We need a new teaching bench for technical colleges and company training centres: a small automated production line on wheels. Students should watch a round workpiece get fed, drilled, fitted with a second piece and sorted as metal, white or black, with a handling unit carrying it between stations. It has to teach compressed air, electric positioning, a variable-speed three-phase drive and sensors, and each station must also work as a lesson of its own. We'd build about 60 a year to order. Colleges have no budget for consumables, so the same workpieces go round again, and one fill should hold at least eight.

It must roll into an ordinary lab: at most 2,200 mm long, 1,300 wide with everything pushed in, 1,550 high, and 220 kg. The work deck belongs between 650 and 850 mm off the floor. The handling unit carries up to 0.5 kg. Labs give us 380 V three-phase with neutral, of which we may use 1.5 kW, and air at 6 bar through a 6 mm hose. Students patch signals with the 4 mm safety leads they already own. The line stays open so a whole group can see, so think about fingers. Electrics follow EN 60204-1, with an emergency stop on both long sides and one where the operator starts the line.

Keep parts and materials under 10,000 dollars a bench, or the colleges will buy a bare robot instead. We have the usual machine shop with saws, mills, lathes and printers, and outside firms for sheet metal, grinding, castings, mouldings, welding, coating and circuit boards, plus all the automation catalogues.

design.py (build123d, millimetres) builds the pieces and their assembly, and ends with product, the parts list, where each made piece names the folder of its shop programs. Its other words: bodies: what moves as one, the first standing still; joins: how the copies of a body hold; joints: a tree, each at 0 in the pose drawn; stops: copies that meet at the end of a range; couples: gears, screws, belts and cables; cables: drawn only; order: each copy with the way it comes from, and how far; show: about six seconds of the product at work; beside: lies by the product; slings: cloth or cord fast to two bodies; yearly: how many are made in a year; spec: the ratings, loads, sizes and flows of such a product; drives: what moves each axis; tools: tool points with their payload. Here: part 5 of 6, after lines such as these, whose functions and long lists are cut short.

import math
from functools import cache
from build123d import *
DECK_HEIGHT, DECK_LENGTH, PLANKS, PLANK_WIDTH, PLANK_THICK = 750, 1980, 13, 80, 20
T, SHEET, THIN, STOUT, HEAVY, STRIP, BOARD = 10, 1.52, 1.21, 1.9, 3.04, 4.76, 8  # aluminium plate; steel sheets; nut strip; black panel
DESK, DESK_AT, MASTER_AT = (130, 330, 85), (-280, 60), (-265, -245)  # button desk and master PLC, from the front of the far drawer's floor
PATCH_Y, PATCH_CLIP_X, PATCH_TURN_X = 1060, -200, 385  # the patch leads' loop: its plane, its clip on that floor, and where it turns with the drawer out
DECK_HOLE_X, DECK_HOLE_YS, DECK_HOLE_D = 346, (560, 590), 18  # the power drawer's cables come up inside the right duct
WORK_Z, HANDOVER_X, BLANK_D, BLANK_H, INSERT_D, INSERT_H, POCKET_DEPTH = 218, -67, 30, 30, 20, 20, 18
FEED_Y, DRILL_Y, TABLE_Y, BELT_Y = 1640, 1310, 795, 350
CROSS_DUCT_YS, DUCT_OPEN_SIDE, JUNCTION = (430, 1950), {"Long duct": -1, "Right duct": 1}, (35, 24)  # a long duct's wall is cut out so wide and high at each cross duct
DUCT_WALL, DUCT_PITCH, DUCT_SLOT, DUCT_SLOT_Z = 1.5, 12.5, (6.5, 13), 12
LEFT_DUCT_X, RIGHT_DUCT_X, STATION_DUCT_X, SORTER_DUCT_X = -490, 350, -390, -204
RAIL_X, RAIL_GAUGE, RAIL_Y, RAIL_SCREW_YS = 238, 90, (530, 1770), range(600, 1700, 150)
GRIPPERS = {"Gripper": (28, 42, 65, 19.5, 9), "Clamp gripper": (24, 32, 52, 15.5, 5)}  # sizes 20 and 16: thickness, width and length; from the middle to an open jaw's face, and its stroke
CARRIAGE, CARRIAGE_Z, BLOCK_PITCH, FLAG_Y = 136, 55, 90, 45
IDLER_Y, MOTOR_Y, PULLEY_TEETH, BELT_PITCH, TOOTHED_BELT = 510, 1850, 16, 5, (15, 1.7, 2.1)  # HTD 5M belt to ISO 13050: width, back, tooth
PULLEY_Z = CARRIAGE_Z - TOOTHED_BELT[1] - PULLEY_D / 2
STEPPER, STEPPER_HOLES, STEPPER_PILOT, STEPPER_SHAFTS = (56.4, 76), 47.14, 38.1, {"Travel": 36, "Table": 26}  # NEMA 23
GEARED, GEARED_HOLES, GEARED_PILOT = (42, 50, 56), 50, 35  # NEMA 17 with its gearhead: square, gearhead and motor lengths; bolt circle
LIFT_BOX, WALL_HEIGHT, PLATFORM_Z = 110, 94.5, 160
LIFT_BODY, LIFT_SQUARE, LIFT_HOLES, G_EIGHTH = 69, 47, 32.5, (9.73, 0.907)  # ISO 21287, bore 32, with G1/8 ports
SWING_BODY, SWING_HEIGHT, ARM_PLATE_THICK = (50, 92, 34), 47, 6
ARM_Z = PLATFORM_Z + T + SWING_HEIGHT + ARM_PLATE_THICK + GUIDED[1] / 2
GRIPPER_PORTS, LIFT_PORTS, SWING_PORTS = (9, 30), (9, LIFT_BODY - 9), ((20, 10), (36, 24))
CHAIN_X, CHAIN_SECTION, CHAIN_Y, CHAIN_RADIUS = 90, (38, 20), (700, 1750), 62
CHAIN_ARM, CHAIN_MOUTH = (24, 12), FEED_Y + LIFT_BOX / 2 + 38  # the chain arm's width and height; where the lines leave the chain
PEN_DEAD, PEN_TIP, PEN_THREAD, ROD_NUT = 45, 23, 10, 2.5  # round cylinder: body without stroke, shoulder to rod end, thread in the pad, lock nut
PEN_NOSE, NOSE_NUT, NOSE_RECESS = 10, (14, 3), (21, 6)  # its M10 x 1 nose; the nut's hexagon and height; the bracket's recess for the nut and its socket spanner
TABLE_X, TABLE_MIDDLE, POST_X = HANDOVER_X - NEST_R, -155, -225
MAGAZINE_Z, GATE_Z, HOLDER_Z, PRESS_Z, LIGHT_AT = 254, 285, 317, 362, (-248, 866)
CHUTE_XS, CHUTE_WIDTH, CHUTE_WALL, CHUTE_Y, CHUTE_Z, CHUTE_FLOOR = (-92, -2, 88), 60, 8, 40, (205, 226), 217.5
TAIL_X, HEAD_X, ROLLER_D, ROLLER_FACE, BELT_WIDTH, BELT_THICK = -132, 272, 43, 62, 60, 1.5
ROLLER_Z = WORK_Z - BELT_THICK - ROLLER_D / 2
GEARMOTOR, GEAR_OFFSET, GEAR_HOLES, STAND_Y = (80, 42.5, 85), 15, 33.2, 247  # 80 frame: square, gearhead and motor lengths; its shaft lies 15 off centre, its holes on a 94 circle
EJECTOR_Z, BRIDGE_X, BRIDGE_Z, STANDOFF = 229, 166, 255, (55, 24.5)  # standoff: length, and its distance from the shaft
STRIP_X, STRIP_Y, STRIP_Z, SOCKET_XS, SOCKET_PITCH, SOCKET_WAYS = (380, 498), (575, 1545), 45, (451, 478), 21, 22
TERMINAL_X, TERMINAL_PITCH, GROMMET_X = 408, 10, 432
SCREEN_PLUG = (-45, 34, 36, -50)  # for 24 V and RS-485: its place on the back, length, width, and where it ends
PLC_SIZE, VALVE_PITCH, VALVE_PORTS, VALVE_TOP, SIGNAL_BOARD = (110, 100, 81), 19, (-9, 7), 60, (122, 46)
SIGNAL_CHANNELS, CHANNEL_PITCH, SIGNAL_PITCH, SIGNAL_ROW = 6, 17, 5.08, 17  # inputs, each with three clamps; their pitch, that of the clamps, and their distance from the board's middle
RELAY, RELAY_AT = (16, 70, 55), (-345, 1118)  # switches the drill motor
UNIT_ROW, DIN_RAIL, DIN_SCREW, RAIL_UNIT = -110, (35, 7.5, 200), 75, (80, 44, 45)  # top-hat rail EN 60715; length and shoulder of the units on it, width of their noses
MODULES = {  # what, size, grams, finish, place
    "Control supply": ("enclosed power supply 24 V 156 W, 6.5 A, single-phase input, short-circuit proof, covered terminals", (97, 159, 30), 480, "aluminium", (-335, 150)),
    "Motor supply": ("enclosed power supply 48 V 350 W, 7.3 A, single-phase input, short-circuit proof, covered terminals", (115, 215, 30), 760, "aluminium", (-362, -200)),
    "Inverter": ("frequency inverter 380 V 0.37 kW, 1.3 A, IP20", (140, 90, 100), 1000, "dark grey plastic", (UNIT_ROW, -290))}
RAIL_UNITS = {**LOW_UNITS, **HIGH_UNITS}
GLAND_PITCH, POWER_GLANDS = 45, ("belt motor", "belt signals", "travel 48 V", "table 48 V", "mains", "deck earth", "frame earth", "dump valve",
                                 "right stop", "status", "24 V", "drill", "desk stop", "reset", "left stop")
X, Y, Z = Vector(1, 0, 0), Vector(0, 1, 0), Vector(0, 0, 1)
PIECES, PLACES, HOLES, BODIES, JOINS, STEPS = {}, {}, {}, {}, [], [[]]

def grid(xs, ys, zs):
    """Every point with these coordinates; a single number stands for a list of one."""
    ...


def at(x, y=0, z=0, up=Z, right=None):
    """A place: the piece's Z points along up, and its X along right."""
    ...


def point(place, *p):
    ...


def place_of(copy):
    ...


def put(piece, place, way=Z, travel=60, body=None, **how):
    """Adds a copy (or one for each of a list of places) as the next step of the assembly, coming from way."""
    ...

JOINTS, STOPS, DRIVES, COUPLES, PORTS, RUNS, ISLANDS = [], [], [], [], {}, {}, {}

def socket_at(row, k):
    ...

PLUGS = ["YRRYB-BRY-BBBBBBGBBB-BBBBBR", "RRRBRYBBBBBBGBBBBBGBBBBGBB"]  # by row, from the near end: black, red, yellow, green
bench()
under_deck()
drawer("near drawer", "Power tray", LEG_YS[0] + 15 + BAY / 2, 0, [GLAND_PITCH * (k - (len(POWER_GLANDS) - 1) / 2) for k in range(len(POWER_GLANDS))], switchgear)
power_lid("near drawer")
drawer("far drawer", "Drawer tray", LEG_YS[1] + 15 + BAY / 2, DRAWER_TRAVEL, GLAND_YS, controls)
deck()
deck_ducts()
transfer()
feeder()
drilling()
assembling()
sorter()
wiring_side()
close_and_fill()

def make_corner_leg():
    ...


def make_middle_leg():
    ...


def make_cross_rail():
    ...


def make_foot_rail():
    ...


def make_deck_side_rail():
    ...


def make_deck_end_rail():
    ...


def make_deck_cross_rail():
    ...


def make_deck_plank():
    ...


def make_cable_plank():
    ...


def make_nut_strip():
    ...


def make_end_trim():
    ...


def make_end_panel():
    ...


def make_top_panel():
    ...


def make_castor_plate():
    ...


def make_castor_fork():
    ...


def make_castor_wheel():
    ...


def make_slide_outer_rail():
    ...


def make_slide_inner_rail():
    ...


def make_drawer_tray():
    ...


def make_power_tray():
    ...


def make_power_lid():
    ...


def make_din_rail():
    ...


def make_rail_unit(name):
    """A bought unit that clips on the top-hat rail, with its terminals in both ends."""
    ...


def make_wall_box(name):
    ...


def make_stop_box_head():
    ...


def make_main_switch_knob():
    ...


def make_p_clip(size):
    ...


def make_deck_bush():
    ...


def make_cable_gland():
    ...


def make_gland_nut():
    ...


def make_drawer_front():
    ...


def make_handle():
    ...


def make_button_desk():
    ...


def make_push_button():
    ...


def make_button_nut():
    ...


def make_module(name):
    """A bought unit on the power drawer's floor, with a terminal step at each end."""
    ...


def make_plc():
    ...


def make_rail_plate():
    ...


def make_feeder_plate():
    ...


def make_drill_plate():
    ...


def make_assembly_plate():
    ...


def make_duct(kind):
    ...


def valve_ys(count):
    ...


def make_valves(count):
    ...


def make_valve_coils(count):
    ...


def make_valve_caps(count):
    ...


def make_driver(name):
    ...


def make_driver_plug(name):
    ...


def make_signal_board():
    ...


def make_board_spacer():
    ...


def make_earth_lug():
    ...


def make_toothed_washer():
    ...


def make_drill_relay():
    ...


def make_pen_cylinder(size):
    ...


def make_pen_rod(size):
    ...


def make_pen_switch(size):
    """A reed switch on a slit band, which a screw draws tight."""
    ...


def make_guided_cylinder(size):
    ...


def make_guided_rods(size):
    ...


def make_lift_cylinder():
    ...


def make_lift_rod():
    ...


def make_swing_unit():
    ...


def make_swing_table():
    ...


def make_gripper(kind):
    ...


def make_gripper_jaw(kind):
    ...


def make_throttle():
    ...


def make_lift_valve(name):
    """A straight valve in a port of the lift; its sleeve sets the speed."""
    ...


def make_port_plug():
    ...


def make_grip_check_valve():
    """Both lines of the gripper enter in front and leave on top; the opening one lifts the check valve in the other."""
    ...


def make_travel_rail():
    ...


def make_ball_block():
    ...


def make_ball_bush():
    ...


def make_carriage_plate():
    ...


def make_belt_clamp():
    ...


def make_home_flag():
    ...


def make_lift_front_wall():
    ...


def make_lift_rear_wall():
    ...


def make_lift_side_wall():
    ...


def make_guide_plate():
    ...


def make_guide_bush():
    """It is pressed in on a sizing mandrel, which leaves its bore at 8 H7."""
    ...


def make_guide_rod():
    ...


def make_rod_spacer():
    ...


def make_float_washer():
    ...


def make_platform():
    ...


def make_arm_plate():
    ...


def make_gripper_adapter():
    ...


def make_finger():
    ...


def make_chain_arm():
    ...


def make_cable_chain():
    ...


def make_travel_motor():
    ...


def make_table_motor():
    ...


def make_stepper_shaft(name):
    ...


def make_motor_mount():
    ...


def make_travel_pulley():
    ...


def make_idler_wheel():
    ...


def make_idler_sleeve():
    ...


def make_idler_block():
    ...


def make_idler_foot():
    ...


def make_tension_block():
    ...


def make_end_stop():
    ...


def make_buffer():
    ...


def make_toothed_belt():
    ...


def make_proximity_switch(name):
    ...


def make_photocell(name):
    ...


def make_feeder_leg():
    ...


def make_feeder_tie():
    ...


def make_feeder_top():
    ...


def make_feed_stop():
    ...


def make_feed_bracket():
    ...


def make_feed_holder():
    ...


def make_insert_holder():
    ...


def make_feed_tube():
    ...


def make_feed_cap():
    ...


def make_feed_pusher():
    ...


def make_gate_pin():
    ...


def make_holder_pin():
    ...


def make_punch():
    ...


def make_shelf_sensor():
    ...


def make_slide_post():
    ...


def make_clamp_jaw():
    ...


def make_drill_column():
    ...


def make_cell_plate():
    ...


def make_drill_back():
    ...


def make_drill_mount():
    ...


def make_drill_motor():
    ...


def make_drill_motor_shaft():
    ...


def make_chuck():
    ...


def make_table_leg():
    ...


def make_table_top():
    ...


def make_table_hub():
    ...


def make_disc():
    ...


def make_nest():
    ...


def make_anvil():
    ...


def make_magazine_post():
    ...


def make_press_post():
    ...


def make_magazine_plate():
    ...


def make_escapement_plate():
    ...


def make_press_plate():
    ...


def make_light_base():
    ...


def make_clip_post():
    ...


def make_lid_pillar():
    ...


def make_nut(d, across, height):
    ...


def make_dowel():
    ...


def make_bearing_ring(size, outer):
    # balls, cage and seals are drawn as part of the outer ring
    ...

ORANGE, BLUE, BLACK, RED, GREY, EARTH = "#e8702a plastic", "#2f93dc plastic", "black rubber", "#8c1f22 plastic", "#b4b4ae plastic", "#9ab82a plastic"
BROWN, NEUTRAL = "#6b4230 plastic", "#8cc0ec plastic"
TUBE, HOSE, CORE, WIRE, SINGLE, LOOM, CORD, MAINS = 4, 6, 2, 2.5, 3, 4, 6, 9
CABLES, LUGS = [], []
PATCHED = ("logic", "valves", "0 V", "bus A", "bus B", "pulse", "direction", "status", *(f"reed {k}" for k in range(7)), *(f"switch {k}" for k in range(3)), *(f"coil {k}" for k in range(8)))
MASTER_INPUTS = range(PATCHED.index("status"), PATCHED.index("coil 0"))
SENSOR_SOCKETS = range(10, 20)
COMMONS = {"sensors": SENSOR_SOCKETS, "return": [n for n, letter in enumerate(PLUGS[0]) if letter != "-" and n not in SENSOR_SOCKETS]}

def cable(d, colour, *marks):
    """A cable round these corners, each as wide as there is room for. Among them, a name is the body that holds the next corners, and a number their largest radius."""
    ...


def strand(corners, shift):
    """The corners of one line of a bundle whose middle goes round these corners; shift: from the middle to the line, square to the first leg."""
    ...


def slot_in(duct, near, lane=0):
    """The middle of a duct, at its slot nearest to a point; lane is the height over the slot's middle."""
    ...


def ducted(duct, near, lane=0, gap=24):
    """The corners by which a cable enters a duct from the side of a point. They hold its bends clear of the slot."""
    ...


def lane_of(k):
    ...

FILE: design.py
def to_plc(plate, duct, k):
    """From inside a duct up to the terminals of the station's PLC."""
    plc = ISLANDS[plate + " plate-1 PLC"]
    middle = slot_in(duct, plc + X * (DUCT_PITCH * (k % 5 - 2)), lane_of(k))
    y = plc.Y + math.copysign(PLC_SIZE[1] / 2 - 3 - 3 * (k // 5), middle.Y - plc.Y)
    return [middle, (middle.X, y, middle.Z), (middle.X, y, plc.Z + PLC_SIZE[2] - 12)]


def leads(plate, duct, *routes):
    """Leads that run through a duct to the station's PLC; each route is a colour and its corners."""
    for k, (colour, *marks) in enumerate(routes):
        cable(WIRE, colour, 12, *marks, *ducted(duct, marks[-1], lane_of(k)), *to_plc(plate, duct, k))


def board_leads(plate, ducts, side, *routes):
    """Sensor leads through the first duct, each to its own three clamps on the signal board, whose field terminals look along side; and its loom through the second to the PLC."""
    board = ISLANDS[plate + " plate-1 board"] + Z * 4.4
    for k, marks in enumerate(routes):
        end = board + Vector(side * CHANNEL_PITCH * (k - (SIGNAL_CHANNELS - 1) / 2), side * (SIGNAL_ROW + 4), 0)
        cable(WIRE, BLACK, 12, *marks, *ducted(ducts[0], marks[-1], lane_of(k)), *ducted(ducts[0], end, lane_of(k), 20)[::-1], end + Y * side * 7, end)
    start = board - Y * side * (SIGNAL_ROW + 4)
    cable(LOOM, GREY, 12, *ducted(ducts[1], start, 0, abs(start.Y - RUNS[ducts[1]][1].Y)), *to_plc(plate, ducts[1], 11))


def air(name, island, k, *ways, rests_out=False, straight=26):
    """The two tubes from valve k of an island to an actuator's ports; each way lists the corners between. straight: from the last corner to the port.
    With its coil off, a valve's +X port has the air. It goes to the nose, so that the rod rests drawn in; rests_out crosses the two tubes."""
    count, place = ISLANDS[island]
    for colour, x, way, (body, mouth, outlet) in zip((ORANGE, BLUE), VALVE_PORTS if rests_out else VALVE_PORTS[::-1], ways, PORTS[name]):
        top = point(place, x, valve_ys(count)[k], VALVE_TOP)
        cable(TUBE, colour, top, top + Z * (30 + 3 * k), *way, body, mouth + outlet * straight, mouth)


def coil_leads(island, *corners):
    count, place = ISLANDS[island]
    plugs = [point(place, -46, y, 66) for y in valve_ys(count)]
    return [(RED, p, p + Z * 22, *(Vector(c) + Vector(3 * k, 0, 0) for c in corners)) for k, p in enumerate(plugs)]


def reed_leads(name, *corners):
    """The leads of a round cylinder's switches, which go on side by side round these corners."""
    return [[*start, *(Vector(c) - X * 3 * k for c in corners)] for k, start in enumerate(PORTS[name + " switches"])]


def cell_lead(name):
    return [point(PORTS[name], x, 0, -6) for x in (-6, -20)]


def ties(d, corners, body=None):
    """Cable ties round a straight stretch of a bundle, at the points between its two ends."""
    way = (Vector(corners[-1]) - Vector(corners[0])).normalized()
    put(f"Cable tie {d}", [at(p, up=way, right=way.cross(-Y).normalized()) for p in corners[1:-1]], body=body, in_place="tied")


def supply_port(island, side):
    """A manifold's air port at that end, from outside in."""
    count, place = ISLANDS[island]
    return [point(place, 12, side * (count * VALVE_PITCH / 2 + y), 10) for y in (48, 15)]


def terminal_y(row, n):
    """The place of the terminal that is wired to socket n of that row."""
    return sum(STRIP_Y) / 2 + (2 * (n - SOCKET_WAYS) + row + 0.5) * TERMINAL_PITCH


def lug(core, near):
    """Gives a core its place on the terminal row, whose screws take two lugs each. A patched core has its own terminal, a common one the nearest of its chain that has room."""
    ys = [terminal_y(0, n) for n in COMMONS[core]] if core in COMMONS else [terminal_y(1, PATCHED.index(core))]
    y = min((y for y in ys if LUGS.count(y) < 2), key=lambda y: abs(y - near))
    LUGS.append(y)
    return y + (-1.8, 1.8)[LUGS.count(y) - 1]


def to_strip(lane, *cores, comes=-1):
    """From inside the right duct up to the terminal of a cable's first core. Its sheath ends in the duct, and its other cores go on singly to their terminals."""
    ys = [lug(cores[0], terminal_y(0, SENSOR_SOCKETS[0]))]
    ys += [lug(core, ys[0]) for core in cores[1:]]
    middles = [slot_in(RIGHT_DUCT, (0, y, 0), lane_of(lane)) for y in ys]
    fork = max(middles, key=lambda p: comes * p.Y) + Y * comes * 25
    first, *others = ([12, fork, p, p + X * 25, Vector(RIGHT_DUCT_X + 25, y, STRIP_Z + 17), Vector(TERMINAL_X - 8, y, STRIP_Z + 17)] for p, y in zip(middles, ys))
    for marks in others:
        cable(CORE, BROWN, *marks)
    return first


def crossing(duct, lane):
    """Where the near cross duct opens into a long one. Its lines lie in 24 lanes, six across and four high."""
    across = 5 * (lane % 6 - 2.5)
    return Vector(RUNS[duct][1].X - DUCT_OPEN_SIDE[RUNS[duct][0]] * across / 2, CROSS_DUCT_YS[0] + across, 5 + 5 * (lane // 6))


def across_to_strip(near, lane, *cores):
    """Into the near cross duct from a point, and on to the terminal row."""
    corner = crossing(RIGHT_DUCT, lane)
    return [*ducted(CROSS_DUCT, near, lane_of(lane), 30), corner - X * 50, corner, *to_strip(lane, *cores)]


def trunk_line(y, lane):
    """From beside the left duct through it and the near cross duct into the right duct."""
    return [*ducted(LEFT_DUCT, (0, y, 0), lane_of(lane), 36), crossing(LEFT_DUCT, lane), crossing(RIGHT_DUCT, lane)]


LEFT_DUCT, RIGHT_DUCT, CROSS_DUCT = "Long duct-1", "Right duct-1", "Cross duct-1"
REED_LANES, SWITCH_LANES, COIL_LANES, LOOM_LANE, TABLE_LANE, DRILL_LANE, HOSE_LANE = range(7), range(7, 10), range(10, 18), 18, 22, 23, 20
STATION_DUCTS = {"Assembly": ("Station duct-5", "Side duct-3", 672), "Drill": ("Station duct-3", "Side duct-2", 1190), "Feeder": ("Station duct-2", "Side duct-1", 1868)}  # and where the looms cross from the left duct
LOOP_TURN, GRIP_BOW = (346, 150), (108, 272)  # the arm's loop turns up at this x and forward at this height; the gripper's bows out so far behind the arm, and droops to this height
FEEDS = ("logic", "sensors", "valves", "0 V")  # the ways of the power terminals
BACK, FRONT, LOOP_Z, RISER_X = 1, -1, -400, -190
DECK_CABLES = ("belt motor", "travel 48 V", "table 48 V", "deck earth", "24 V", "belt signals", "status", "drill")  # four to each hole in the deck
DECK_BUNDLE = (*DECK_CABLES[:4], "right stop", *DECK_CABLES[5:], "frame earth", "dump valve")  # round the 24 V cable


def terminal(name, side, k=0):
    """The last two corners of a wire into terminal k at the back or front end of a unit in the power drawer."""
    length, z = (RAIL_UNIT[0], 28) if name in RAIL_UNITS else (MODULES[name][1][1], 0.4 * MODULES[name][1][2])
    end = point(place_of(name + "-1"), 7 * k, side * length / 2, z)
    return [end - X * side * 34, end]


def drawer_cable(name, d, colour, source, *onward):
    """A cable from a terminal in the power drawer out through its own gland, and down into the loop that lets the drawer travel."""
    gland, (aisle, end) = PORTS["near drawer"][POWER_GLANDS.index(name)], terminal(*source)
    over = [Vector(aisle.X, aisle.Y, gland.Z)] if aisle.X > end.X else []
    cable(d, colour, 3 * d + 2, "near drawer", end, aisle, *over, gland + X * 50, 40, gland - X * 95, "frame", Vector(gland.X - 95, gland.Y, LOOP_Z), *onward)


def clipped(bundle, shift, riser=RISER_X, foot=LOOP_Z):
    """Up from the loop, and through a bundle's clips under the deck."""
    _, y, z = PORTS[bundle][0] + shift
    return [Vector(riser, y, foot), Vector(riser, y, z), Vector(DECK_HOLE_X, y, z)]


def in_bundle(name):
    return clipped("deck bundle", Y.rotate(Axis.X, 360 * DECK_BUNDLE.index(name) / len(DECK_BUNDLE)) * 6.9 if name in DECK_BUNDLE else Vector())


def to_deck(name, d, colour, source, *onward):
    """A cable from the power drawer up through a bush into the right duct, and on from there."""
    k, run = DECK_CABLES.index(name), in_bundle(name)
    x, y, _ = Vector(DECK_HOLE_X, DECK_HOLE_YS[k // 4]) + Y.rotate(Axis.Z, (0, 120, 180, 240)[k % 4]) * (4 + 0.8 * (k % 4 > 0))
    drawer_cable(name, d, colour, source, *run[:2], 3 * d, (x, run[2].Y, run[2].Z), (x, y, run[2].Z), (x, y, 22), *onward)


def chain_run(k, corners=5):
    """Line k through the clip on the deck, the cable chain and the clip under its moving end, and on in one bundle round so many corners:
    under the chain arm, behind the lift, through the clip at the foot of the arm's loop and up into that loop."""
    x = CHAIN_X + (5 * (k % 4 - 1.5) if k < 8 else 4 * (k - 11))  # in the chain: two rows of four tubes, and a row of seven leads
    shift = X.rotate(Axis.Y, 45 * k + 202.5) * 5.8 if k < 8 else X.rotate(Axis.Y, 60 * k) * WIRE * (k < 14)  # in the clips: the tubes round the leads
    up, middle, foot = 4.4 * min(k // 4, 2) - 3.5, CHAIN_SECTION[1] / 2, PORTS["chain foot"] + shift
    low, high, far = middle + up, middle + 2 * CHAIN_RADIUS - up, CHAIN_Y[1] + CHAIN_RADIUS - up
    return [16, foot - Y * 26, foot + Y * 14, (x, CHAIN_Y[0], low), "travel", 65, (x, far, low), (x, far, high), 14, (x, CHAIN_MOUTH, high),
            22, *strand(behind_lift(), shift)[:corners + 1]]


def behind_lift():
    head, foot = PORTS["chain head"], PORTS["loop foot"]
    return [head + Y * 11, head - Y * 36, Vector(158, head.Y - 36, 118), Vector(158, foot.Y, foot.Z), Vector(LOOP_TURN[0], foot.Y, foot.Z), Vector(LOOP_TURN[0], foot.Y + 14, LOOP_TURN[1]), PORTS["loop head"]]


def wire_manipulator():
    """The arm's lines hang in a loop, 285 long, between two clips that swing and lift take 210 apart at most.
    The gripper's lines go on in a bow, 275 long from its last tie, whose ends the reach takes 215 apart."""
    y, head, foot = FEED_Y, PORTS["loop head"], PORTS["loop foot"]
    from_valve = lambda k, corners=5: [(PORTS["chain foot"].X + 2 * k - 7, 625, 88 + k), *chain_run(k, corners)]
    in_head = lambda angle, r: head + X.rotate(Axis.Z, angle) * r  # four tubes, with the leads in their gaps
    rising = lambda p: ["swing", 24, p - Z * 48]
    air("lift", "transfer", 0, *([*from_valve(k, 3), (RAIL_X - 40, foot.Y, foot.Z), (RAIL_X, foot.Y, CARRIAGE_Z + T + z)] for k, z in enumerate(LIFT_PORTS)))
    air("swing", "transfer", 1, *([*from_valve(k), "lift", (280, y + 95, PLATFORM_Z + T + z)] for k, (_, z) in zip((2, 3), SWING_PORTS)))
    nose, rear = in_head(180, 2.9), in_head(0, 2.9)
    air("reach", "transfer", 2, [*from_valve(4), *rising(nose), 16, nose + Z * 12, (308, y + 14, 292), 30, (250, y + 14, 280)], [*from_valve(5), *rising(rear)], straight=16)
    tied = [Vector(head.X - s, y + 8, 310 - 0.12 * s) for s in (0, 20, 52, 72, 100)]
    bow = [*tied, Vector(205, y + GRIP_BOW[0], GRIP_BOW[1]), Vector(120, y + GRIP_BOW[0], GRIP_BOW[1]), Vector(116, y + 30, 292)]

    def over_arm(p, dy, dz):
        *along, far, back, _ = strand(bow, Vector(0, dy, dz))
        return [*rising(p), p + Z * 14, 18, *along, "reach", 28, far, 35, back]

    air("grip check", "transfer", 3, [], [])
    air("grip", "grip check", 0, *([*from_valve(k), *over_arm(in_head(angle, 2.9), 0.7, dz)] for k, angle, dz in ((6, 270, -2.1), (7, 90, 2.1))), straight=30)
    ties(9, tied, "swing")
    ties(12, [head - Z * s for s in (40, 22, 0)], "swing")
    run = behind_lift()
    ties(16, [run[1], (run[1] + run[2]) / 2, run[2]], "travel")
    ties(16, [foot, foot + X * 24, run[4]], "travel")
    switches = [*([*chain_run(8 + k, 3), (223, foot.Y, z), (223, y + LIFT_SQUARE / 2, z)] for k, z in enumerate((90, 112))),
                *([*chain_run(10 + k), "lift", (x, y + 90, 187), (x, y + SWING_BODY[1] / 2, 187)] for k, x in enumerate((222, 254))),
                *([*chain_run(12 + k), *rising(p), 9, (p.X, p.Y, 254), (p.X, y + s, 254), (289, y + s, 254)] for k, (p, s) in enumerate(((in_head(45, 4.4), 23), (in_head(-45, 4.4), -23)))),
                [*chain_run(14), *over_arm(in_head(135, 4.4), -2.6, 0), (115, y, 288), (115, y, ARM_Z + GRIPPERS["Gripper"][0] / 2 - 3)]]
    for k, (lane, marks) in enumerate(zip(REED_LANES, switches)):
        cable(WIRE, GREY, 12, *across_to_strip((105 + 2 * k, 470, 0), lane, f"reed {k}", "sensors")[::-1], (100 + 3 * k, 600, 9), *marks)
    for k, (lane, sensor) in enumerate(zip(SWITCH_LANES, ("Home switch-1", "Limit switch-1", "Limit switch-2"))):
        start = point(place_of(sensor), -14, 0, 8)
        cable(WIRE, BLACK, 12, start, start - X * (14 + 3 * k), (126 - 3 * k, start.Y - 40, 2), (126 - 3 * k, 500, 2), *across_to_strip((118, 470, 0), lane, f"switch {k}", "sensors", "return"))
    for k, (lane, (colour, *marks)) in enumerate(zip(COIL_LANES, coil_leads("transfer", (0, 490, 80)) + coil_leads("transfer return", (124, 495, 80))[::-1])):
        cable(WIRE, colour, 12, *marks, *across_to_strip((marks[-1].X, 470, 0), lane, f"coil {k}", "return"))
    cable(5, BLACK, (RAIL_X + 85, MOTOR_Y, PULLEY_Z + STEPPER[0] / 2), (RAIL_X + 85, MOTOR_Y, 145), (397.5, MOTOR_Y, 145), (397.5, MOTOR_Y, 114))
    to_driver = lambda y, up: [14, *ducted(RIGHT_DUCT, (385, y - 55, 0), 0, 32)[::-1], (385, y - 45, 130 + up), (397.5, y, 140 + up), (397.5, y, 114)]
    cable(LOOM, GREY, 12, *to_strip(1, "pulse", "direction", "return", comes=1)[::-1], *to_driver(1825, 0))
    to_deck("travel 48 V", LOOM, RED, ("Motor supply", FRONT, 2), *to_driver(1840, 12))


def wire_feeder():
    air("feed", "feeder", 0, [(-280, 1575, 200)], [(-385, 1575, 200)])
    board_leads("Feeder", ("Station duct-1", "Station duct-2"), -1, *reed_leads("feed", (-329, 1660, 60)),
                [(-121, 1674, 258), (-100, 1674, 258), (-100, 1702, 235), (-85, 1695, 170), (-75, 1675, 60)], [(HANDOVER_X, FEED_Y, 153), (HANDOVER_X, FEED_Y, 60), (-165, 1650, 30)])
    leads("Feeder", "Station duct-1", *coil_leads("feeder", (-350, 1620, 90), (-355, 1660, 40)))


def to_relay(duct, side, shift):
    """From inside a duct onto the terminals at that end of the drill's relay."""
    end = Vector(*RELAY_AT, T + RELAY[2]) + Vector(2 * shift, side * (RELAY[1] / 2 - 18), 0)
    middle, y = slot_in(duct, end, shift), end.Y + side * 24
    return [middle, (middle.X, y, middle.Z), (middle.X, y, end.Z + 20), end + Z * 20, end]


def to_station(name, lane):
    """From inside the left duct across to a station's side duct, and along that into the cross duct in front of its PLC."""
    duct, side_duct, y = STATION_DUCTS[name]
    outside, middle = ducted(side_duct, (-420, y, 0), lane_of(lane))
    end = slot_in(side_duct, RUNS[duct][1], lane_of(lane))
    return [*ducted(LEFT_DUCT, (0, y, 0), lane_of(lane), 36)[::-1], outside, middle, end, end + X * 24]


def wire_drill():
    air("work slide", "drill", 0, [(-285, 1310, 110), (-215, 1300, 110), (-204, 1262, 100)], [(-321, 1267, 110)])
    air("clamp", "drill", 1, *([(-290, 1315, 120 + 5 * k), (-200, 1305, 125 + 5 * k), (-150, 1285, 195 + 5 * k)] for k in (0, 1)))
    air("drill feed", "drill", 2, *([(-284 - 5 * k, 1390, 150), (-284 - 5 * k, 1350, 500), (-170 - 28 * k, 1262, 505)] for k in (0, 1)))
    board_leads("Drill", ("Station duct-4", "Station duct-3"), 1, *([(-329, DRILL_Y + s, 41), (x, DRILL_Y + s, 41), (x, 1230, 30)] for s, x in ((-23, -345), (23, -352))),
                *([(-209.5, DRILL_Y + s, 468), (-209.5, DRILL_Y + s, z), (x, 1240, 480), (x - 10, 1235, 60)] for s, x, z in ((-23, -230, 490), (23, -226, 520))),
                [*cell_lead("clamp cell"), (-285, 1285, 225), (-280, 1235, 60)], ["work slide", (-77, DRILL_Y, 170), (-110, DRILL_Y, 170), (-125, 1250, 150), "frame", (-175, 1230, 50)])
    leads("Drill", "Station duct-4", *coil_leads("drill", (-368, 1340, 90), (-368, 1230, 40)))
    for colour, s in ((RED, 2), (BLACK, -2)):
        cable(WIRE, colour, 12, "drill feed", (-167, DRILL_Y + s, 480), (-167, DRILL_Y + s, 505), (-112, 1290 + s, 485), (-108, 1275 + s, 420), "frame", (-205, 1238 + s, 370), (-190, 1232 + s, 60),
              *ducted("Station duct-4", (-190, 1232, 0), s), *to_relay("Station duct-4", 1, s))
        cable(WIRE, colour, 12, *to_relay("Station duct-3", -1, s)[::-1], *to_plc("Drill", "Station duct-3", 1 + s // 2))
    to_deck("drill", LOOM, RED, ("Drill fuse", BACK), crossing(RIGHT_DUCT, DRILL_LANE), crossing(LEFT_DUCT, DRILL_LANE), *to_station("Drill", DRILL_LANE), *to_relay("Station duct-3", -1, 0))

def wire_assembly():
    upright = lambda k, z: Vector(-285.5, 684, z) + X.rotate(Axis.Z, 60 * k) * 4.4
    trunk = lambda k, z: [(-288 - 5 * (k % 2), 740, 112 + 4 * k), 28, upright(k, 118), upright(k, 162), upright(k, z), 65]
    ties(14, grid(-285.5, 684, (118, 162, 200)))
    air("gate", "assembly", 0, trunk(0, 205), trunk(1, 200), rests_out=True)  # the gate carries the stack with its coil off
    air("holder", "assembly", 1, trunk(2, 290), trunk(3, 270))
    air("press", "assembly", 2, [*trunk(4, 370), (-205, 765, 440)], [*trunk(5, 385), (-215, 775, 470)])
    tied_xs = (-190, -210, -260, -284)
    front = lambda k: [*grid(tied_xs, 665 + 2.6 * (k % 2), 165 + 2.6 * (k // 2)), (-284 - 3 * k, 690, 80 - 4 * k), (-300 - 13 * k, 715, 40)]
    ties(6, grid(tied_xs, 666.3, 166.3))
    cells = [(BLACK, point(p, -6, 0, -6), point(p, -15, 0, -6), point(p, -20, 0, -28 - 3 * k), (-180, 672 - 3 * k, 240), *front(k)) for k, p in enumerate((PORTS["empty cell"], PORTS["low cell"]))]
    reeds = [*reed_leads("gate", (-330, 755, 230), (-345, 715, 60)), *reed_leads("holder", (-355, 760, 295), (-360, 715, 60)),
             *reed_leads("press", (-215, 832, 470), (-292, 840, 385), (-290, 840, 330), (-282, 735, 80), (-288, 720, 50))]
    plug = lambda y: [(-338.5, y, 125), (-338.5, y, 101)]
    leads("Assembly", "Station duct-6", *cells, (BLACK, (-117, 701, 194), (-117, 660, 194), *front(2)), (BLACK, *cell_lead("nest cell"), (-90, 668, 166), *front(3)), *((GREY, *marks) for marks in reeds),
          (BLACK, (*LIGHT_AT, PRESS_Z + 30), (*LIGHT_AT, 215), (-290, 866, 205), (-280, 780, 150), (-240, 720, 50)),
          *coil_leads("assembly", (-366, 740, 90), (-366, 715, 40)), (GREY, *plug(595)[::-1], (-290, 595, 115), (-285, 615, 40)))
    outlet, lamps = (Vector(to_plc("Assembly", "Station duct-5", k)[-1]) for k in (1, 4))  # from the PLC's logic 24 V to the supply terminal of the stack light's output group
    cable(CORE, RED, 10, outlet, outlet - Z * 25, lamps - Z * 25, lamps)
    cable(5, BLACK, 18, (TABLE_X - 10, TABLE_Y - GEARED[0] / 2, 85), (TABLE_X - 10, 720, 105), (-235, 655, 125), *plug(620))
    to_deck("table 48 V", LOOM, RED, ("Motor supply", FRONT, 4), *trunk_line(635, TABLE_LANE)[::-1], *ducted("Side duct-3", (-420, 625, 0)), *ducted("Side duct-3", (-360, 575, 0))[::-1], (-364, 575, 120), *plug(575))


def wire_sorter():
    for k, x in enumerate(CHUTE_XS):
        air(f"ejector {k + 1}", "sorter", k, *([(-180 + 5 * n, 292 + 8 * k, 108), (-165 + 5 * n, 330 + 9 * k, 14 + 4.5 * n), *[(x - 46, 335 + 9 * k, 14 + 4.5 * n)] * (k > 0), (x - 46, 412 + 108 * n, 150)] for n in (0, 1)))
    coil = [(x + 4 * k * s, 289 + k + n / 4, z - 6 * k * t) for k in range(4) for n, (x, z, s, t) in enumerate(((222, 178, -0.3, 1), (222, 48, -0.3, -0.3), (172, 48, 1, -0.3), (172, 178, 1, 1)))]
    ejectors = [(BLACK, *reed_leads(f"ejector {k + 1}", (x + 15, 465, 120), (x + 20, 380, 40), (x + 20, 315, 30))[0]) for k, x in enumerate(CHUTE_XS)]
    leads("Sorter", "Sorter duct-2", *ejectors, (BLACK, (265, 291, 222.5), (280, 291, 222.5), (285, 280, 240), (215, 280, 238), (205, 315, 60)),
          (BLACK, (HEAD_X, 500, ROLLER_Z), (HEAD_X, 520, ROLLER_Z), (HEAD_X, 500, 120), (HEAD_X, 380, 50), (HEAD_X, 315, 30)),
          (BLACK, (BRIDGE_X, 398, 224.5), (BRIDGE_X, 425, 224.5), (BRIDGE_X - 6, 415, 120), (BRIDGE_X - 6, 380, 40), (BRIDGE_X - 6, 315, 30)), *coil_leads("sorter", (-220, 320, 118), (-205, 322.5, 109), (-190, 325, 100), (-186, 312, 45)))
    cable(3, BLACK, 22, (BRIDGE_X, 284, 236), (BRIDGE_X, 262, 236), (215, 275, 205), *coil, (190, 325, 60), 10, *ducted("Sorter duct-2", (190, 320, 0)), *to_plc("Sorter", "Sorter duct-2", 9))
    to_deck("belt signals", LOOM, GREY, ("Inverter", BACK, 5), slot_in(RIGHT_DUCT, (0, 97, 0), -1), slot_in("Sorter duct-1", (280, 0, 0), -2), *to_plc("Sorter", "Sorter duct-1", 3))
    to_deck("belt motor", CORD, BLACK, ("Inverter", BACK, -2), *ducted(RIGHT_DUCT, (0, 185, 0), 3, 40)[::-1], (290, 185, 70), (HEAD_X + 15, 185, ROLLER_Z - GEAR_OFFSET - 35))
    ties(6, [Vector(-217, 320, 118), Vector(-202, 322.5, 109), Vector(-187, 325, 100)])


def air_supply():
    port = PORTS["supply"][1]
    cable(HOSE, BLUE, 18, port, port - Y * 30, (504, 925, -325), (492, 984, -322), (492, 984, -90), PORTS["hose"][-1] + Y * 50, PORTS["hose"][0] - Y * 30, (505, 140, -75), (550, 105, -60), (545, 110, 5),
          (462, 166, 4), (425, 197.5, 4), *ducted(RIGHT_DUCT, (400, 197.5, 0), -3, 40), crossing(RIGHT_DUCT, HOSE_LANE), crossing(RIGHT_DUCT, HOSE_LANE) - X * 40,
          *ducted(CROSS_DUCT, (195, 470, 0), 3, 60)[::-1], (190, 490, 75), (150, 470, 75), (82, 440, 60), *supply_port("transfer", -1))
    cable(HOSE, BLUE, 18, *supply_port("transfer", 1)[::-1], (20, 640, 10), *ducted(CROSS_DUCT, (-10, 470, 0), 0, 40), *ducted(CROSS_DUCT, (-240, 400, 0), 3, 40)[::-1], *supply_port("sorter", 1))
    cable(HOSE, BLUE, 18, supply_port("sorter", -1)[1], (-238, 210, 21), (SORTER_DUCT_X + 7, 210, 22), (SORTER_DUCT_X, 385, 20), *ducted(CROSS_DUCT, (SORTER_DUCT_X, 400, 0), 2, 24), crossing(LEFT_DUCT, HOSE_LANE), *ducted(LEFT_DUCT, (0, 685, 0), 2, 40)[::-1],
          *ducted("Side duct-3", (-420, 692, 0)), (-298, 692.5, 22), *supply_port("assembly", -1))
    cable(HOSE, BLUE, 18, *supply_port("assembly", 1)[::-1], (-298, 960, 20), (-440, 975, 12), *ducted(LEFT_DUCT, (0, 985, 0), 0, 40), *ducted(LEFT_DUCT, (0, 1210, 0), 2, 40)[::-1],
          *(p + X * 5.5 for p in ducted("Side duct-2", (-420, 1213, 0))), *(p - X * 5.5 for p in ducted("Side duct-1", (-300, 1657, 0), 0, 40)[::-1]), (-278, 1657, 22), *supply_port("feeder", 1))
    cable(HOSE, BLUE, 18, *supply_port("drill", 1)[::-1], *supply_port("feeder", -1))


def link(d, colour, source, load, gap=None):
    """A wire between two terminals in the power drawer; gap: where it crosses the row of units."""
    across = [ISLANDS["power"] + Vector(UNIT_ROW + x, gap, 50) for x in (74, -74)] if gap else []
    cable(d, colour, 3 * d + 2, "near drawer", *terminal(*source)[::-1], *across, *terminal(*load))


def wire_mains():
    plug, (inlet, outlet) = place_of("Mains plug-1").position, PORTS["main switch"]
    cable(MAINS, GREY, 40, plug, *clipped("mains bundle", Y * 5, plug.X, plug.Z), *inlet)
    drawer_cable("mains", MAINS, GREY, ("Mains terminals", BACK, -3), *clipped("mains bundle", -Y * 5), *outlet)
    link(5, BLACK, ("Mains terminals", FRONT, -3), ("Breaker", FRONT))  # L1, L2 and L3
    link(5, BLACK, ("Breaker", BACK, -2), ("Contactor", BACK))
    link(5, BLACK, ("Contactor", FRONT, -1), ("Inverter", FRONT))
    link(SINGLE, BROWN, ("Breaker", BACK, 2), ("Control supply", FRONT, 6))  # one phase for each supply
    link(SINGLE, BROWN, ("Contactor", FRONT, -2), ("Motor supply", FRONT, -7), gap=-190)
    link(SINGLE, NEUTRAL, ("Mains terminals", FRONT, -2), ("Breaker", FRONT, 4))  # the neutral passes the leakage trip, and the contactor's fourth pole
    link(SINGLE, NEUTRAL, ("Breaker", BACK, 4), ("Control supply", FRONT, 5))
    link(SINGLE, NEUTRAL, ("Breaker", BACK, 4), ("Contactor", BACK, 2))
    link(SINGLE, NEUTRAL, ("Contactor", FRONT, 2), ("Motor supply", FRONT, -6), gap=-180)
    link(LOOM, EARTH, ("Mains terminals", BACK, 4), ("Control supply", FRONT, 4))
    link(LOOM, EARTH, ("Mains terminals", BACK, -1), ("Motor supply", FRONT, -5))
    link(LOOM, EARTH, ("Mains terminals", FRONT), ("Inverter", FRONT, 4))
    for k, name in enumerate(("tray earth", "lid earth")):
        cable(LOOM, EARTH, 14, "near drawer", *terminal("Mains terminals", BACK, k + 2)[::-1], *PORTS[name])
    drawer_cable("frame earth", LOOM, EARTH, ("Mains terminals", BACK, 1), *in_bundle("frame earth"), (380, 720, -105), *PORTS["frame earth"])
    to_deck("deck earth", LOOM, EARTH, ("Mains terminals", BACK), *ducted(RIGHT_DUCT, PORTS["deck earth"][0], -3)[::-1], *PORTS["deck earth"])


def from_feed(rail, shift):
    """From that rail's way of the power terminals into the right duct."""
    y = place_of("Power terminals-1").position.Y + 16 * (FEEDS.index(rail) - 1.5) + shift
    return [(400, y, 19.5), (386, y, 19.5), *ducted(RIGHT_DUCT, (400, y, 0), 2 + shift, 22)]


def wire_24_volts():
    for k, fuse in enumerate(("Logic fuse", "Sensor fuse", "Relay fuse")):
        link(WIRE, RED, ("Control supply", FRONT, k - 2), (fuse, BACK))
    link(WIRE, RED, ("Logic fuse", FRONT), ("Control terminals", FRONT, 2))
    link(WIRE, RED, ("Sensor fuse", FRONT), ("Control terminals", FRONT, 1))
    link(WIRE, RED, ("Relay fuse", FRONT), ("Safety relay", FRONT))
    link(WIRE, BLACK, ("Control supply", FRONT, -4), ("Control terminals", BACK, 1))
    link(WIRE, BLACK, ("Control terminals", FRONT, -1), ("Safety relay", FRONT, -1))
    link(WIRE, RED, ("Valve fuse", BACK), ("Control terminals", BACK, 2))
    to_deck("24 V", CORD, BLACK, ("Control terminals", BACK, -1), *ducted(RIGHT_DUCT, (400, 372.5, 0), 0, 40)[::-1], (455, 372.5, 16), (455, 303, 21), (420, 303, 21))
    for k, rail in enumerate(FEEDS):
        cable(SINGLE, BLUE, 10, *from_feed(rail, 2), *to_strip(k, rail))


def wire_stop_circuit():
    link(WIRE, RED, ("Control supply", FRONT, -5), ("Safety relay", BACK, 3))  # its contacts switch the 24 V of the valves and the drill
    link(WIRE, RED, ("Safety relay", FRONT, 2), ("Valve fuse", FRONT))
    link(WIRE, RED, ("Safety relay", FRONT, 3), ("Drill fuse", FRONT))
    link(LOOM, GREY, ("Safety relay", FRONT, -2), ("Contactor", FRONT, 1))  # coil and mirror contact
    coil = PORTS["supply"][1] + Vector(0, 7, 36)
    drawer_cable("dump valve", LOOM, GREY, ("Safety relay", BACK, -3), *in_bundle("dump valve"), (390, 720, -100), (492, 950, -125), 14, (492, 996, -135), (492, 996, -312), (coil.X, coil.Y, -335), coil)
    to_deck("status", LOOM, GREY, ("Safety relay", BACK, -1), *to_strip(2, "status"))
    drawer_cable("right stop", CORD, GREY, ("Safety relay", BACK, -2), *in_bundle("right stop"), (400, 560, -80), *PORTS["right stop"][0])
    entry = PORTS["left stop"][0]
    drawer_cable("left stop", CORD, GREY, ("Safety relay", BACK, 2), (-330, entry[0].Y, LOOP_Z), (-330, entry[0].Y, entry[0].Z), *entry)
    (clip, reset_clip), run, gland = PORTS["desk cables"], PORTS["desk stop run"], PORTS["far drawer"][0]
    drawer_cable("desk stop", CORD, GREY, ("Safety relay", BACK), (clip.X, clip.Y - 70, LOOP_Z), clip - Y * 70, (clip.X, run[0].Y, clip.Z), (clip.X, run[0].Y, run[0].Z), run[1] + X * 40, *PORTS["desk stop"][0])
    end, mouth = point(place_of("Reset button-1"), 0, 0, -42), place_of("Button desk-1").position + Vector(0, DESK[1] / 2 + 45, 15)
    drawer_cable("reset", CORD, GREY, ("Safety relay", BACK, 1), (reset_clip.X, reset_clip.Y - 70, LOOP_Z), reset_clip - Y * 70, reset_clip + Y * 70, (100, gland.Y - 120, -300), "far drawer", gland - X * 80,
                 20, gland + X * 45, mouth - X * 70, mouth, (end.X, end.Y, mouth.Z), end)


def wire_sockets():
    for n, row in ((n, row) for n in range(2 * SOCKET_WAYS) for row in (0, 1)):
        tail = socket_at(row, n) - Z * (SHEET + 14)
        way = Vector(TERMINAL_X + 8, terminal_y(row, n), STRIP_Z + 17)
        y, low = tail.Y + 2 * row - 1, 20 - 4 * row
        cable(CORE, "white plastic", 6, way, way + X * 12, (GROMMET_X, y, STRIP_Z + 7), (GROMMET_X, y, low), (tail.X, tail.Y, low), tail)


def wire_screen():
    onward = (from_feed("logic", -2)[::-1], from_feed("0 V", -2)[::-1], to_strip(2, "bus A", "bus B"))
    for k, (colour, marks) in enumerate(zip((RED, BLACK, GREY), onward)):
        start, back = (point(ISLANDS["screen"], SCREEN_PLUG[0], 12 * (1 - k), SCREEN_PLUG[3] - run) for run in (0, 15))
        cable(SINGLE, colour, 25, start, back, (415, (232, 224, 240)[k], 70), 15, *ducted(RIGHT_DUCT, (400, (222, 210, 235)[k], 0), 3, 36), 10, *marks)


def wire_looms():
    """Seven cores go from the terminal row to the sorter's PLC, and from each station's PLC on to the next."""
    cable(LOOM, BLACK, 12, *to_plc("Sorter", "Sorter duct-1", 1)[::-1], slot_in("Sorter duct-1", (280, 0, 0), -6.5), slot_in(RIGHT_DUCT, (0, 97, 0), 3.5),
          *to_strip(3, "logic", "valves", "0 V", "bus A", "bus B", "status", "sensors"))
    corner = slot_in("Side duct-4", RUNS["Sorter duct-1"][1], lane_of(6))
    leaving = [*to_plc("Sorter", "Sorter duct-1", 6)[::-1], corner + X * 24, corner, (SORTER_DUCT_X - 5, 370, 18), *ducted(CROSS_DUCT, (SORTER_DUCT_X - 10, 400, 0), 3, 24), crossing(LEFT_DUCT, LOOM_LANE)]
    for name, (duct, *_) in STATION_DUCTS.items():
        cable(LOOM, BLACK, 12, *leaving, *to_station(name, 0), *to_plc(name, duct, 10))
        leaving = [*to_station(name, 2), *to_plc(name, duct, 12)][::-1]


def master_terminal(side, k, lane):
    """From a lane along the control tray's floor up to terminal k on that side of the master PLC: its inputs are on the far side, the rest on the near one."""
    end, floor = point(place_of("PLC-1"), 5 * k - 35, side * (PLC_SIZE[1] / 2 - 5), PLC_SIZE[2] - 12), place_of("PLC-1").position.Z
    y, z = end.Y + side * (20 + 3 * (k % 4)), floor + 4 + 3 * (k // 4)
    return [(lane, y, z), (end.X, y, z), (end.X, end.Y, floor + 35), end]


def wire_controls():
    """The patch leads hang in a rolling loop between a clip under the deck and one in the tray, so that the drawer shuts with all of them plugged in."""
    colours = {"B": BLACK, "R": "#d8203a plastic", "Y": "#f0b020 plastic", "G": "#2e9b62 plastic"}
    top_of = lambda row, n: socket_at(row, n) + Z * 40
    upper, lower = PORTS["patch top"], PORTS["patch foot"]
    loop = [upper + X * 72, Vector(PATCH_TURN_X, PATCH_Y, upper.Z), Vector(PATCH_TURN_X, PATCH_Y, lower.Z), lower + X * 35]
    packed = sorted((Y * SINGLE * a + Y.rotate(Axis.X, 60) * SINGLE * b for a in range(-3, 4) for b in range(-3, 4)), key=lambda p: round(p.length, 3))
    sides = {1: list(MASTER_INPUTS), -1: [n for n in range(len(PATCHED)) if n not in MASTER_INPUTS]}
    for side, sockets in sides.items():
        for k, n in enumerate(sockets):
            top, (edge, turn, foot, out) = top_of(1, n), strand(loop, packed[n])
            cable(SINGLE, colours[PLUGS[1][n]], 30, top, top + Z * 24, (528 + n % 3 * 4, top.Y + 15, 85), edge, 60, turn, "far drawer", foot, 16, out, *master_terminal(side, k, out.X))
    outlet, pulses = (master_terminal(-1, PATCHED.index(core), 0)[-1] + Y * 4 for core in ("logic", "pulse"))
    cable(CORE, RED, 10, "far drawer", outlet, outlet - Z * 25, pulses - Z * 25, pulses)  # from the PLC's logic 24 V to the supply terminal of the travel's output group
    for k, (button, x) in enumerate((button, x) for button in ("Halt", "Start") for x in (-4, 4)):
        start = point(place_of(button + " button-1"), x, 0, -42)
        lane, low = start.X - x + 12 + 4 * k, place_of("PLC-1").position.Z + 10
        cable(CORE, RED if x < 0 else BLACK, 10, "far drawer", start, (start.X, start.Y, low), (lane, start.Y - 30, low), *master_terminal(1, len(MASTER_INPUTS) + k, lane))
    for chain in COMMONS.values():  # bridges
        for a, b in zip(chain, chain[1:]):
            rise = Z * (14 if b - a < 3 else 24)
            cable(SINGLE, colours[PLUGS[0][b]], top_of(0, a), top_of(0, a) + rise, top_of(0, b) + rise, top_of(0, b))
    zero = PATCHED.index("0 V")
    cable(SINGLE, colours[PLUGS[0][zero]], top_of(1, zero), top_of(1, zero) + Z * 14, top_of(0, zero) + Z * 14, top_of(0, zero))


for wire_up in (wire_manipulator, wire_feeder, wire_drill, wire_assembly, wire_sorter, air_supply, wire_mains, wire_24_volts, wire_stop_circuit, wire_sockets, wire_screen, wire_looms, wire_controls):
    wire_up()


def copies(name, piece):
    return [Pos(0, 0, DECK_HEIGHT) * place * piece for place in PLACES[name]]


if __name__ == "__main__":
    assembly = Compound(children=[
        *copies("Corner leg", make_corner_leg()),  # Corner leg
        *copies("Cross rail", make_cross_rail()),  # Cross rail
        *copies("End panel", make_end_panel()),  # End panel
        *copies("Top panel", make_top_panel()),  # Top panel
        *copies("Castor plate", make_castor_plate()),  # Castor plate
        *copies("Foot rail", make_foot_rail()),  # Foot rail
        *copies("Middle leg", make_middle_leg()),  # Middle leg
        *copies("Earth lug", make_earth_lug()),  # Earth lug
        *copies("Toothed washer", make_toothed_washer()),  # Toothed washer
        *copies("Castor fork", make_castor_fork()),  # Castor fork
        *copies("Castor wheel", make_castor_wheel()),  # Castor wheel
        *copies("Deck side rail", make_deck_side_rail()),  # Deck side rail
        *copies("Deck cross rail", make_deck_cross_rail()),  # Deck cross rail
        *copies("Deck end rail", make_deck_end_rail()),  # Deck end rail
        *copies("Nut strip", make_nut_strip()),  # Nut strip
        *copies("P-clip 20", make_p_clip(20)),  # P-clip 20
        *copies("P-clip 16", make_p_clip(16)),  # P-clip 16
        *copies("P-clip 12", make_p_clip(12)),  # P-clip 12
        *copies("P-clip 6", make_p_clip(6)),  # P-clip 6
        *copies("Clip post", make_clip_post()),  # Clip post
        *copies("Main switch", make_wall_box("Main switch")),  # Main switch
        *copies("Main switch knob", make_main_switch_knob()),  # Main switch knob
        *copies("Stop box", make_wall_box("Stop box")),  # Stop box
        *copies("Stop box head", make_stop_box_head()),  # Stop box head
        *copies("Deck plank", make_deck_plank()),  # Deck plank
        *copies("Cable plank", make_cable_plank()),  # Cable plank
        *copies("End trim", make_end_trim()),  # End trim
        *copies("Slide outer rail", make_slide_outer_rail()),  # Slide outer rail
        *copies("Slide inner rail", make_slide_inner_rail()),  # Slide inner rail
        *copies("Drawer tray", make_drawer_tray()),  # Drawer tray
        *copies("Power tray", make_power_tray()),  # Power tray
        *copies("Power lid", make_power_lid()),  # Power lid
        *copies("Lid pillar", make_lid_pillar()),  # Lid pillar
        *copies("DIN rail", make_din_rail()),  # DIN rail
        *copies("Drawer front", make_drawer_front()),  # Drawer front
        *copies("Handle", make_handle()),  # Handle
        *copies("Cable gland", make_cable_gland()),  # Cable gland
        *copies("Gland nut", make_gland_nut()),  # Gland nut
        *copies("Mains terminals", make_rail_unit("Mains terminals")),  # Mains terminals
        *copies("Breaker", make_rail_unit("Breaker")),  # Breaker
        *copies("Contactor", make_rail_unit("Contactor")),  # Contactor
        *copies("Safety relay", make_rail_unit("Safety relay")),  # Safety relay
        *copies("Control terminals", make_rail_unit("Control terminals")),  # Control terminals
        *copies("Logic fuse", make_rail_unit("Logic fuse")),  # Logic fuse
        *copies("Sensor fuse", make_rail_unit("Sensor fuse")),  # Sensor fuse
        *copies("Valve fuse", make_rail_unit("Valve fuse")),  # Valve fuse
        *copies("Drill fuse", make_rail_unit("Drill fuse")),  # Drill fuse
        *copies("Relay fuse", make_rail_unit("Relay fuse")),  # Relay fuse
        *copies("Control supply", make_module("Control supply")),  # Control supply
        *copies("Motor supply", make_module("Motor supply")),  # Motor supply
        *copies("Inverter", make_module("Inverter")),  # Inverter
        *copies("PLC", make_plc()),  # PLC
        *copies("Button desk", make_button_desk()),  # Button desk
        *copies("Button nut", make_button_nut()),  # Button nut
        *copies("Start button", make_push_button()),  # Start button
        *copies("Halt button", make_push_button()),  # Halt button
        *copies("Reset button", make_push_button()),  # Reset button
        *copies("Long duct", make_duct("Long duct")),  # Long duct
        *copies("Right duct", make_duct("Right duct")),  # Right duct
        *copies("Deck bush", make_deck_bush()),  # Deck bush
        *copies("Cross duct", make_duct("Cross duct")),  # Cross duct
        *copies("Rail plate", make_rail_plate()),  # Rail plate
        *copies("Dowel", make_dowel()),  # Dowel
        *copies("Travel rail", make_travel_rail()),  # Travel rail
        *copies("Home switch", make_proximity_switch("Home switch")),  # Home switch
        *copies("Limit switch", make_proximity_switch("Limit switch")),  # Limit switch
        *copies("Carriage plate", make_carriage_plate()),  # Carriage plate
        *copies("Ball block", make_ball_block()),  # Ball block
        *copies("Ball bush", make_ball_bush()),  # Ball bush
        *copies("Lift cylinder", make_lift_cylinder()),  # Lift cylinder
        *copies("Lift rod", make_lift_rod()),  # Lift rod
        *copies("Lift pressure valve", make_lift_valve("Lift pressure valve")),  # Lift pressure valve
        *copies("Guide plate", make_guide_plate()),  # Guide plate
        *copies("Guide bush", make_guide_bush()),  # Guide bush
        *copies("Lift side wall", make_lift_side_wall()),  # Lift side wall
        *copies("Lift rear wall", make_lift_rear_wall()),  # Lift rear wall
        *copies("Lift front wall", make_lift_front_wall()),  # Lift front wall
        *copies("Chain arm", make_chain_arm()),  # Chain arm
        *copies("Belt clamp", make_belt_clamp()),  # Belt clamp
        *copies("Home flag", make_home_flag()),  # Home flag
        *copies("Rod spacer", make_rod_spacer()),  # Rod spacer
        *copies("Float washer", make_float_washer()),  # Float washer
        *copies("Platform", make_platform()),  # Platform
        *copies("Guide rod", make_guide_rod()),  # Guide rod
        *copies("Swing unit", make_swing_unit()),  # Swing unit
        *copies("Swing table", make_swing_table()),  # Swing table
        *copies("Throttle", make_throttle()),  # Throttle
        *copies("Arm plate", make_arm_plate()),  # Arm plate
        *copies("Arm cylinder", make_guided_cylinder("Arm")),  # Arm cylinder
        *copies("Arm rods", make_guided_rods("Arm")),  # Arm rods
        *copies("Gripper adapter", make_gripper_adapter()),  # Gripper adapter
        *copies("Gripper", make_gripper("Gripper")),  # Gripper
        *copies("Gripper jaw", make_gripper_jaw("Gripper")),  # Gripper jaw
        *copies("Finger", make_finger()),  # Finger
        *copies("Motor mount", make_motor_mount()),  # Motor mount
        *copies("Travel motor", make_travel_motor()),  # Travel motor
        *copies("Travel motor shaft", make_stepper_shaft("Travel")),  # Travel motor shaft
        *copies("Travel pulley", make_travel_pulley()),  # Travel pulley
        *copies("Idler foot", make_idler_foot()),  # Idler foot
        *copies("Idler block", make_idler_block()),  # Idler block
        *copies("Idler sleeve", make_idler_sleeve()),  # Idler sleeve
        *copies("Idler wheel", make_idler_wheel()),  # Idler wheel
        *copies("Tension block", make_tension_block()),  # Tension block
        *copies("End stop", make_end_stop()),  # End stop
        *copies("Buffer", make_buffer()),  # Buffer
        *copies("Toothed belt", make_toothed_belt()),  # Toothed belt
        *copies("Cable chain", make_cable_chain()),  # Cable chain
        *copies("Valves 4", make_valves(4)),  # Valves 4
        *copies("Valve coils 4", make_valve_coils(4)),  # Valve coils 4
        *copies("Grip check valve", make_grip_check_valve()),  # Grip check valve
        *copies("Travel driver", make_driver("Travel driver")),  # Travel driver
        *copies("Travel driver plug", make_driver_plug("Travel driver")),  # Travel driver plug
        *copies("Feeder plate", make_feeder_plate()),  # Feeder plate
        *copies("Side duct", make_duct("Side duct")),  # Side duct
        *copies("Station duct", make_duct("Station duct")),  # Station duct
        *copies("Board spacer", make_board_spacer()),  # Board spacer
        *copies("Signal board", make_signal_board()),  # Signal board
        *copies("Valves 1", make_valves(1)),  # Valves 1
        *copies("Valve caps 1", make_valve_caps(1)),  # Valve caps 1
        *copies("Valve coils 1", make_valve_coils(1)),  # Valve coils 1
        *copies("Feeder leg", make_feeder_leg()),  # Feeder leg
        *copies("Feeder tie", make_feeder_tie()),  # Feeder tie
        *copies("Feeder top", make_feeder_top()),  # Feeder top
        *copies("Feed stop", make_feed_stop()),  # Feed stop
        *copies("Feed holder", make_feed_holder()),  # Feed holder
        *copies("Feed bracket", make_feed_bracket()),  # Feed bracket
        *copies("Feed cylinder", make_pen_cylinder("Feed")),  # Feed cylinder
        *copies("Feed rod", make_pen_rod("Feed")),  # Feed rod
        *copies("Feed switch", make_pen_switch("Feed")),  # Feed switch
        *copies("Nose nut", make_nut(PEN_NOSE, *NOSE_NUT)),  # Nose nut
        *copies("Rod nut", make_nut(5, 8, ROD_NUT)),  # Rod nut
        *copies("Feed pusher", make_feed_pusher()),  # Feed pusher
        *copies("Shelf sensor", make_shelf_sensor()),  # Shelf sensor
        *copies("Photocell", make_photocell("Photocell")),  # Photocell
        *copies("Colour cell", make_photocell("Colour cell")),  # Colour cell
        *copies("Feed tube", make_feed_tube()),  # Feed tube
        *copies("Feed cap", make_feed_cap()),  # Feed cap
        *copies("Drill plate", make_drill_plate()),  # Drill plate
        *copies("Drill relay", make_drill_relay()),  # Drill relay
        *copies("Valves 3", make_valves(3)),  # Valves 3
        *copies("Valve caps 3", make_valve_caps(3)),  # Valve caps 3
        *copies("Valve coils 3", make_valve_coils(3)),  # Valve coils 3
        *copies("Port plug", make_port_plug()),  # Port plug
        *copies("Slide cylinder", make_guided_cylinder("Slide")),  # Slide cylinder
        *copies("Slide rods", make_guided_rods("Slide")),  # Slide rods
        *copies("Slide post", make_slide_post()),  # Slide post
        *copies("Clamp gripper", make_gripper("Clamp gripper")),  # Clamp gripper
        *copies("Clamp gripper jaw", make_gripper_jaw("Clamp gripper")),  # Clamp gripper jaw
        *copies("Clamp jaw", make_clamp_jaw()),  # Clamp jaw
        *copies("Drill column", make_drill_column()),  # Drill column
        *copies("Cell plate", make_cell_plate()),  # Cell plate
        *copies("Drill back", make_drill_back()),  # Drill back
        *copies("Drill cylinder", make_guided_cylinder("Drill")),  # Drill cylinder
        *copies("Drill rods", make_guided_rods("Drill")),  # Drill rods
        *copies("Drill mount", make_drill_mount()),  # Drill mount
        *copies("Drill motor", make_drill_motor()),  # Drill motor
        *copies("Drill motor shaft", make_drill_motor_shaft()),  # Drill motor shaft
        *copies("Chuck", make_chuck()),  # Chuck
        *copies("Assembly plate", make_assembly_plate()),  # Assembly plate
        *copies("Table driver", make_driver("Table driver")),  # Table driver
        *copies("Table driver plug", make_driver_plug("Table driver")),  # Table driver plug
        *copies("Table leg", make_table_leg()),  # Table leg
        *copies("Table top", make_table_top()),  # Table top
        *copies("Table motor", make_table_motor()),  # Table motor
        *copies("Table motor shaft", make_stepper_shaft("Table")),  # Table motor shaft
        *copies("Bearing 6804 outer ring", make_bearing_ring(6804, outer=True)),  # Bearing 6804 outer ring
        *copies("Bearing 6804 inner ring", make_bearing_ring(6804, outer=False)),  # Bearing 6804 inner ring
        *copies("Table hub", make_table_hub()),  # Table hub
        *copies("Anvil", make_anvil()),  # Anvil
        *copies("Disc", make_disc()),  # Disc
        *copies("Nest", make_nest()),  # Nest
        *copies("Magazine post", make_magazine_post()),  # Magazine post
        *copies("Magazine plate", make_magazine_plate()),  # Magazine plate
        *copies("Insert holder", make_insert_holder()),  # Insert holder
        *copies("Escapement plate", make_escapement_plate()),  # Escapement plate
        *copies("Escapement cylinder", make_pen_cylinder("Escapement")),  # Escapement cylinder
        *copies("Escapement rod", make_pen_rod("Escapement")),  # Escapement rod
        *copies("Escapement switch", make_pen_switch("Escapement")),  # Escapement switch
        *copies("Gate pin", make_gate_pin()),  # Gate pin
        *copies("Holder pin", make_holder_pin()),  # Holder pin
        *copies("Press post", make_press_post()),  # Press post
        *copies("Press plate", make_press_plate()),  # Press plate
        *copies("Press cylinder", make_pen_cylinder("Press")),  # Press cylinder
        *copies("Press rod", make_pen_rod("Press")),  # Press rod
        *copies("Press switch", make_pen_switch("Press")),  # Press switch
        *copies("Punch", make_punch()),  # Punch
        *copies("Light base", make_light_base()),  # Light base
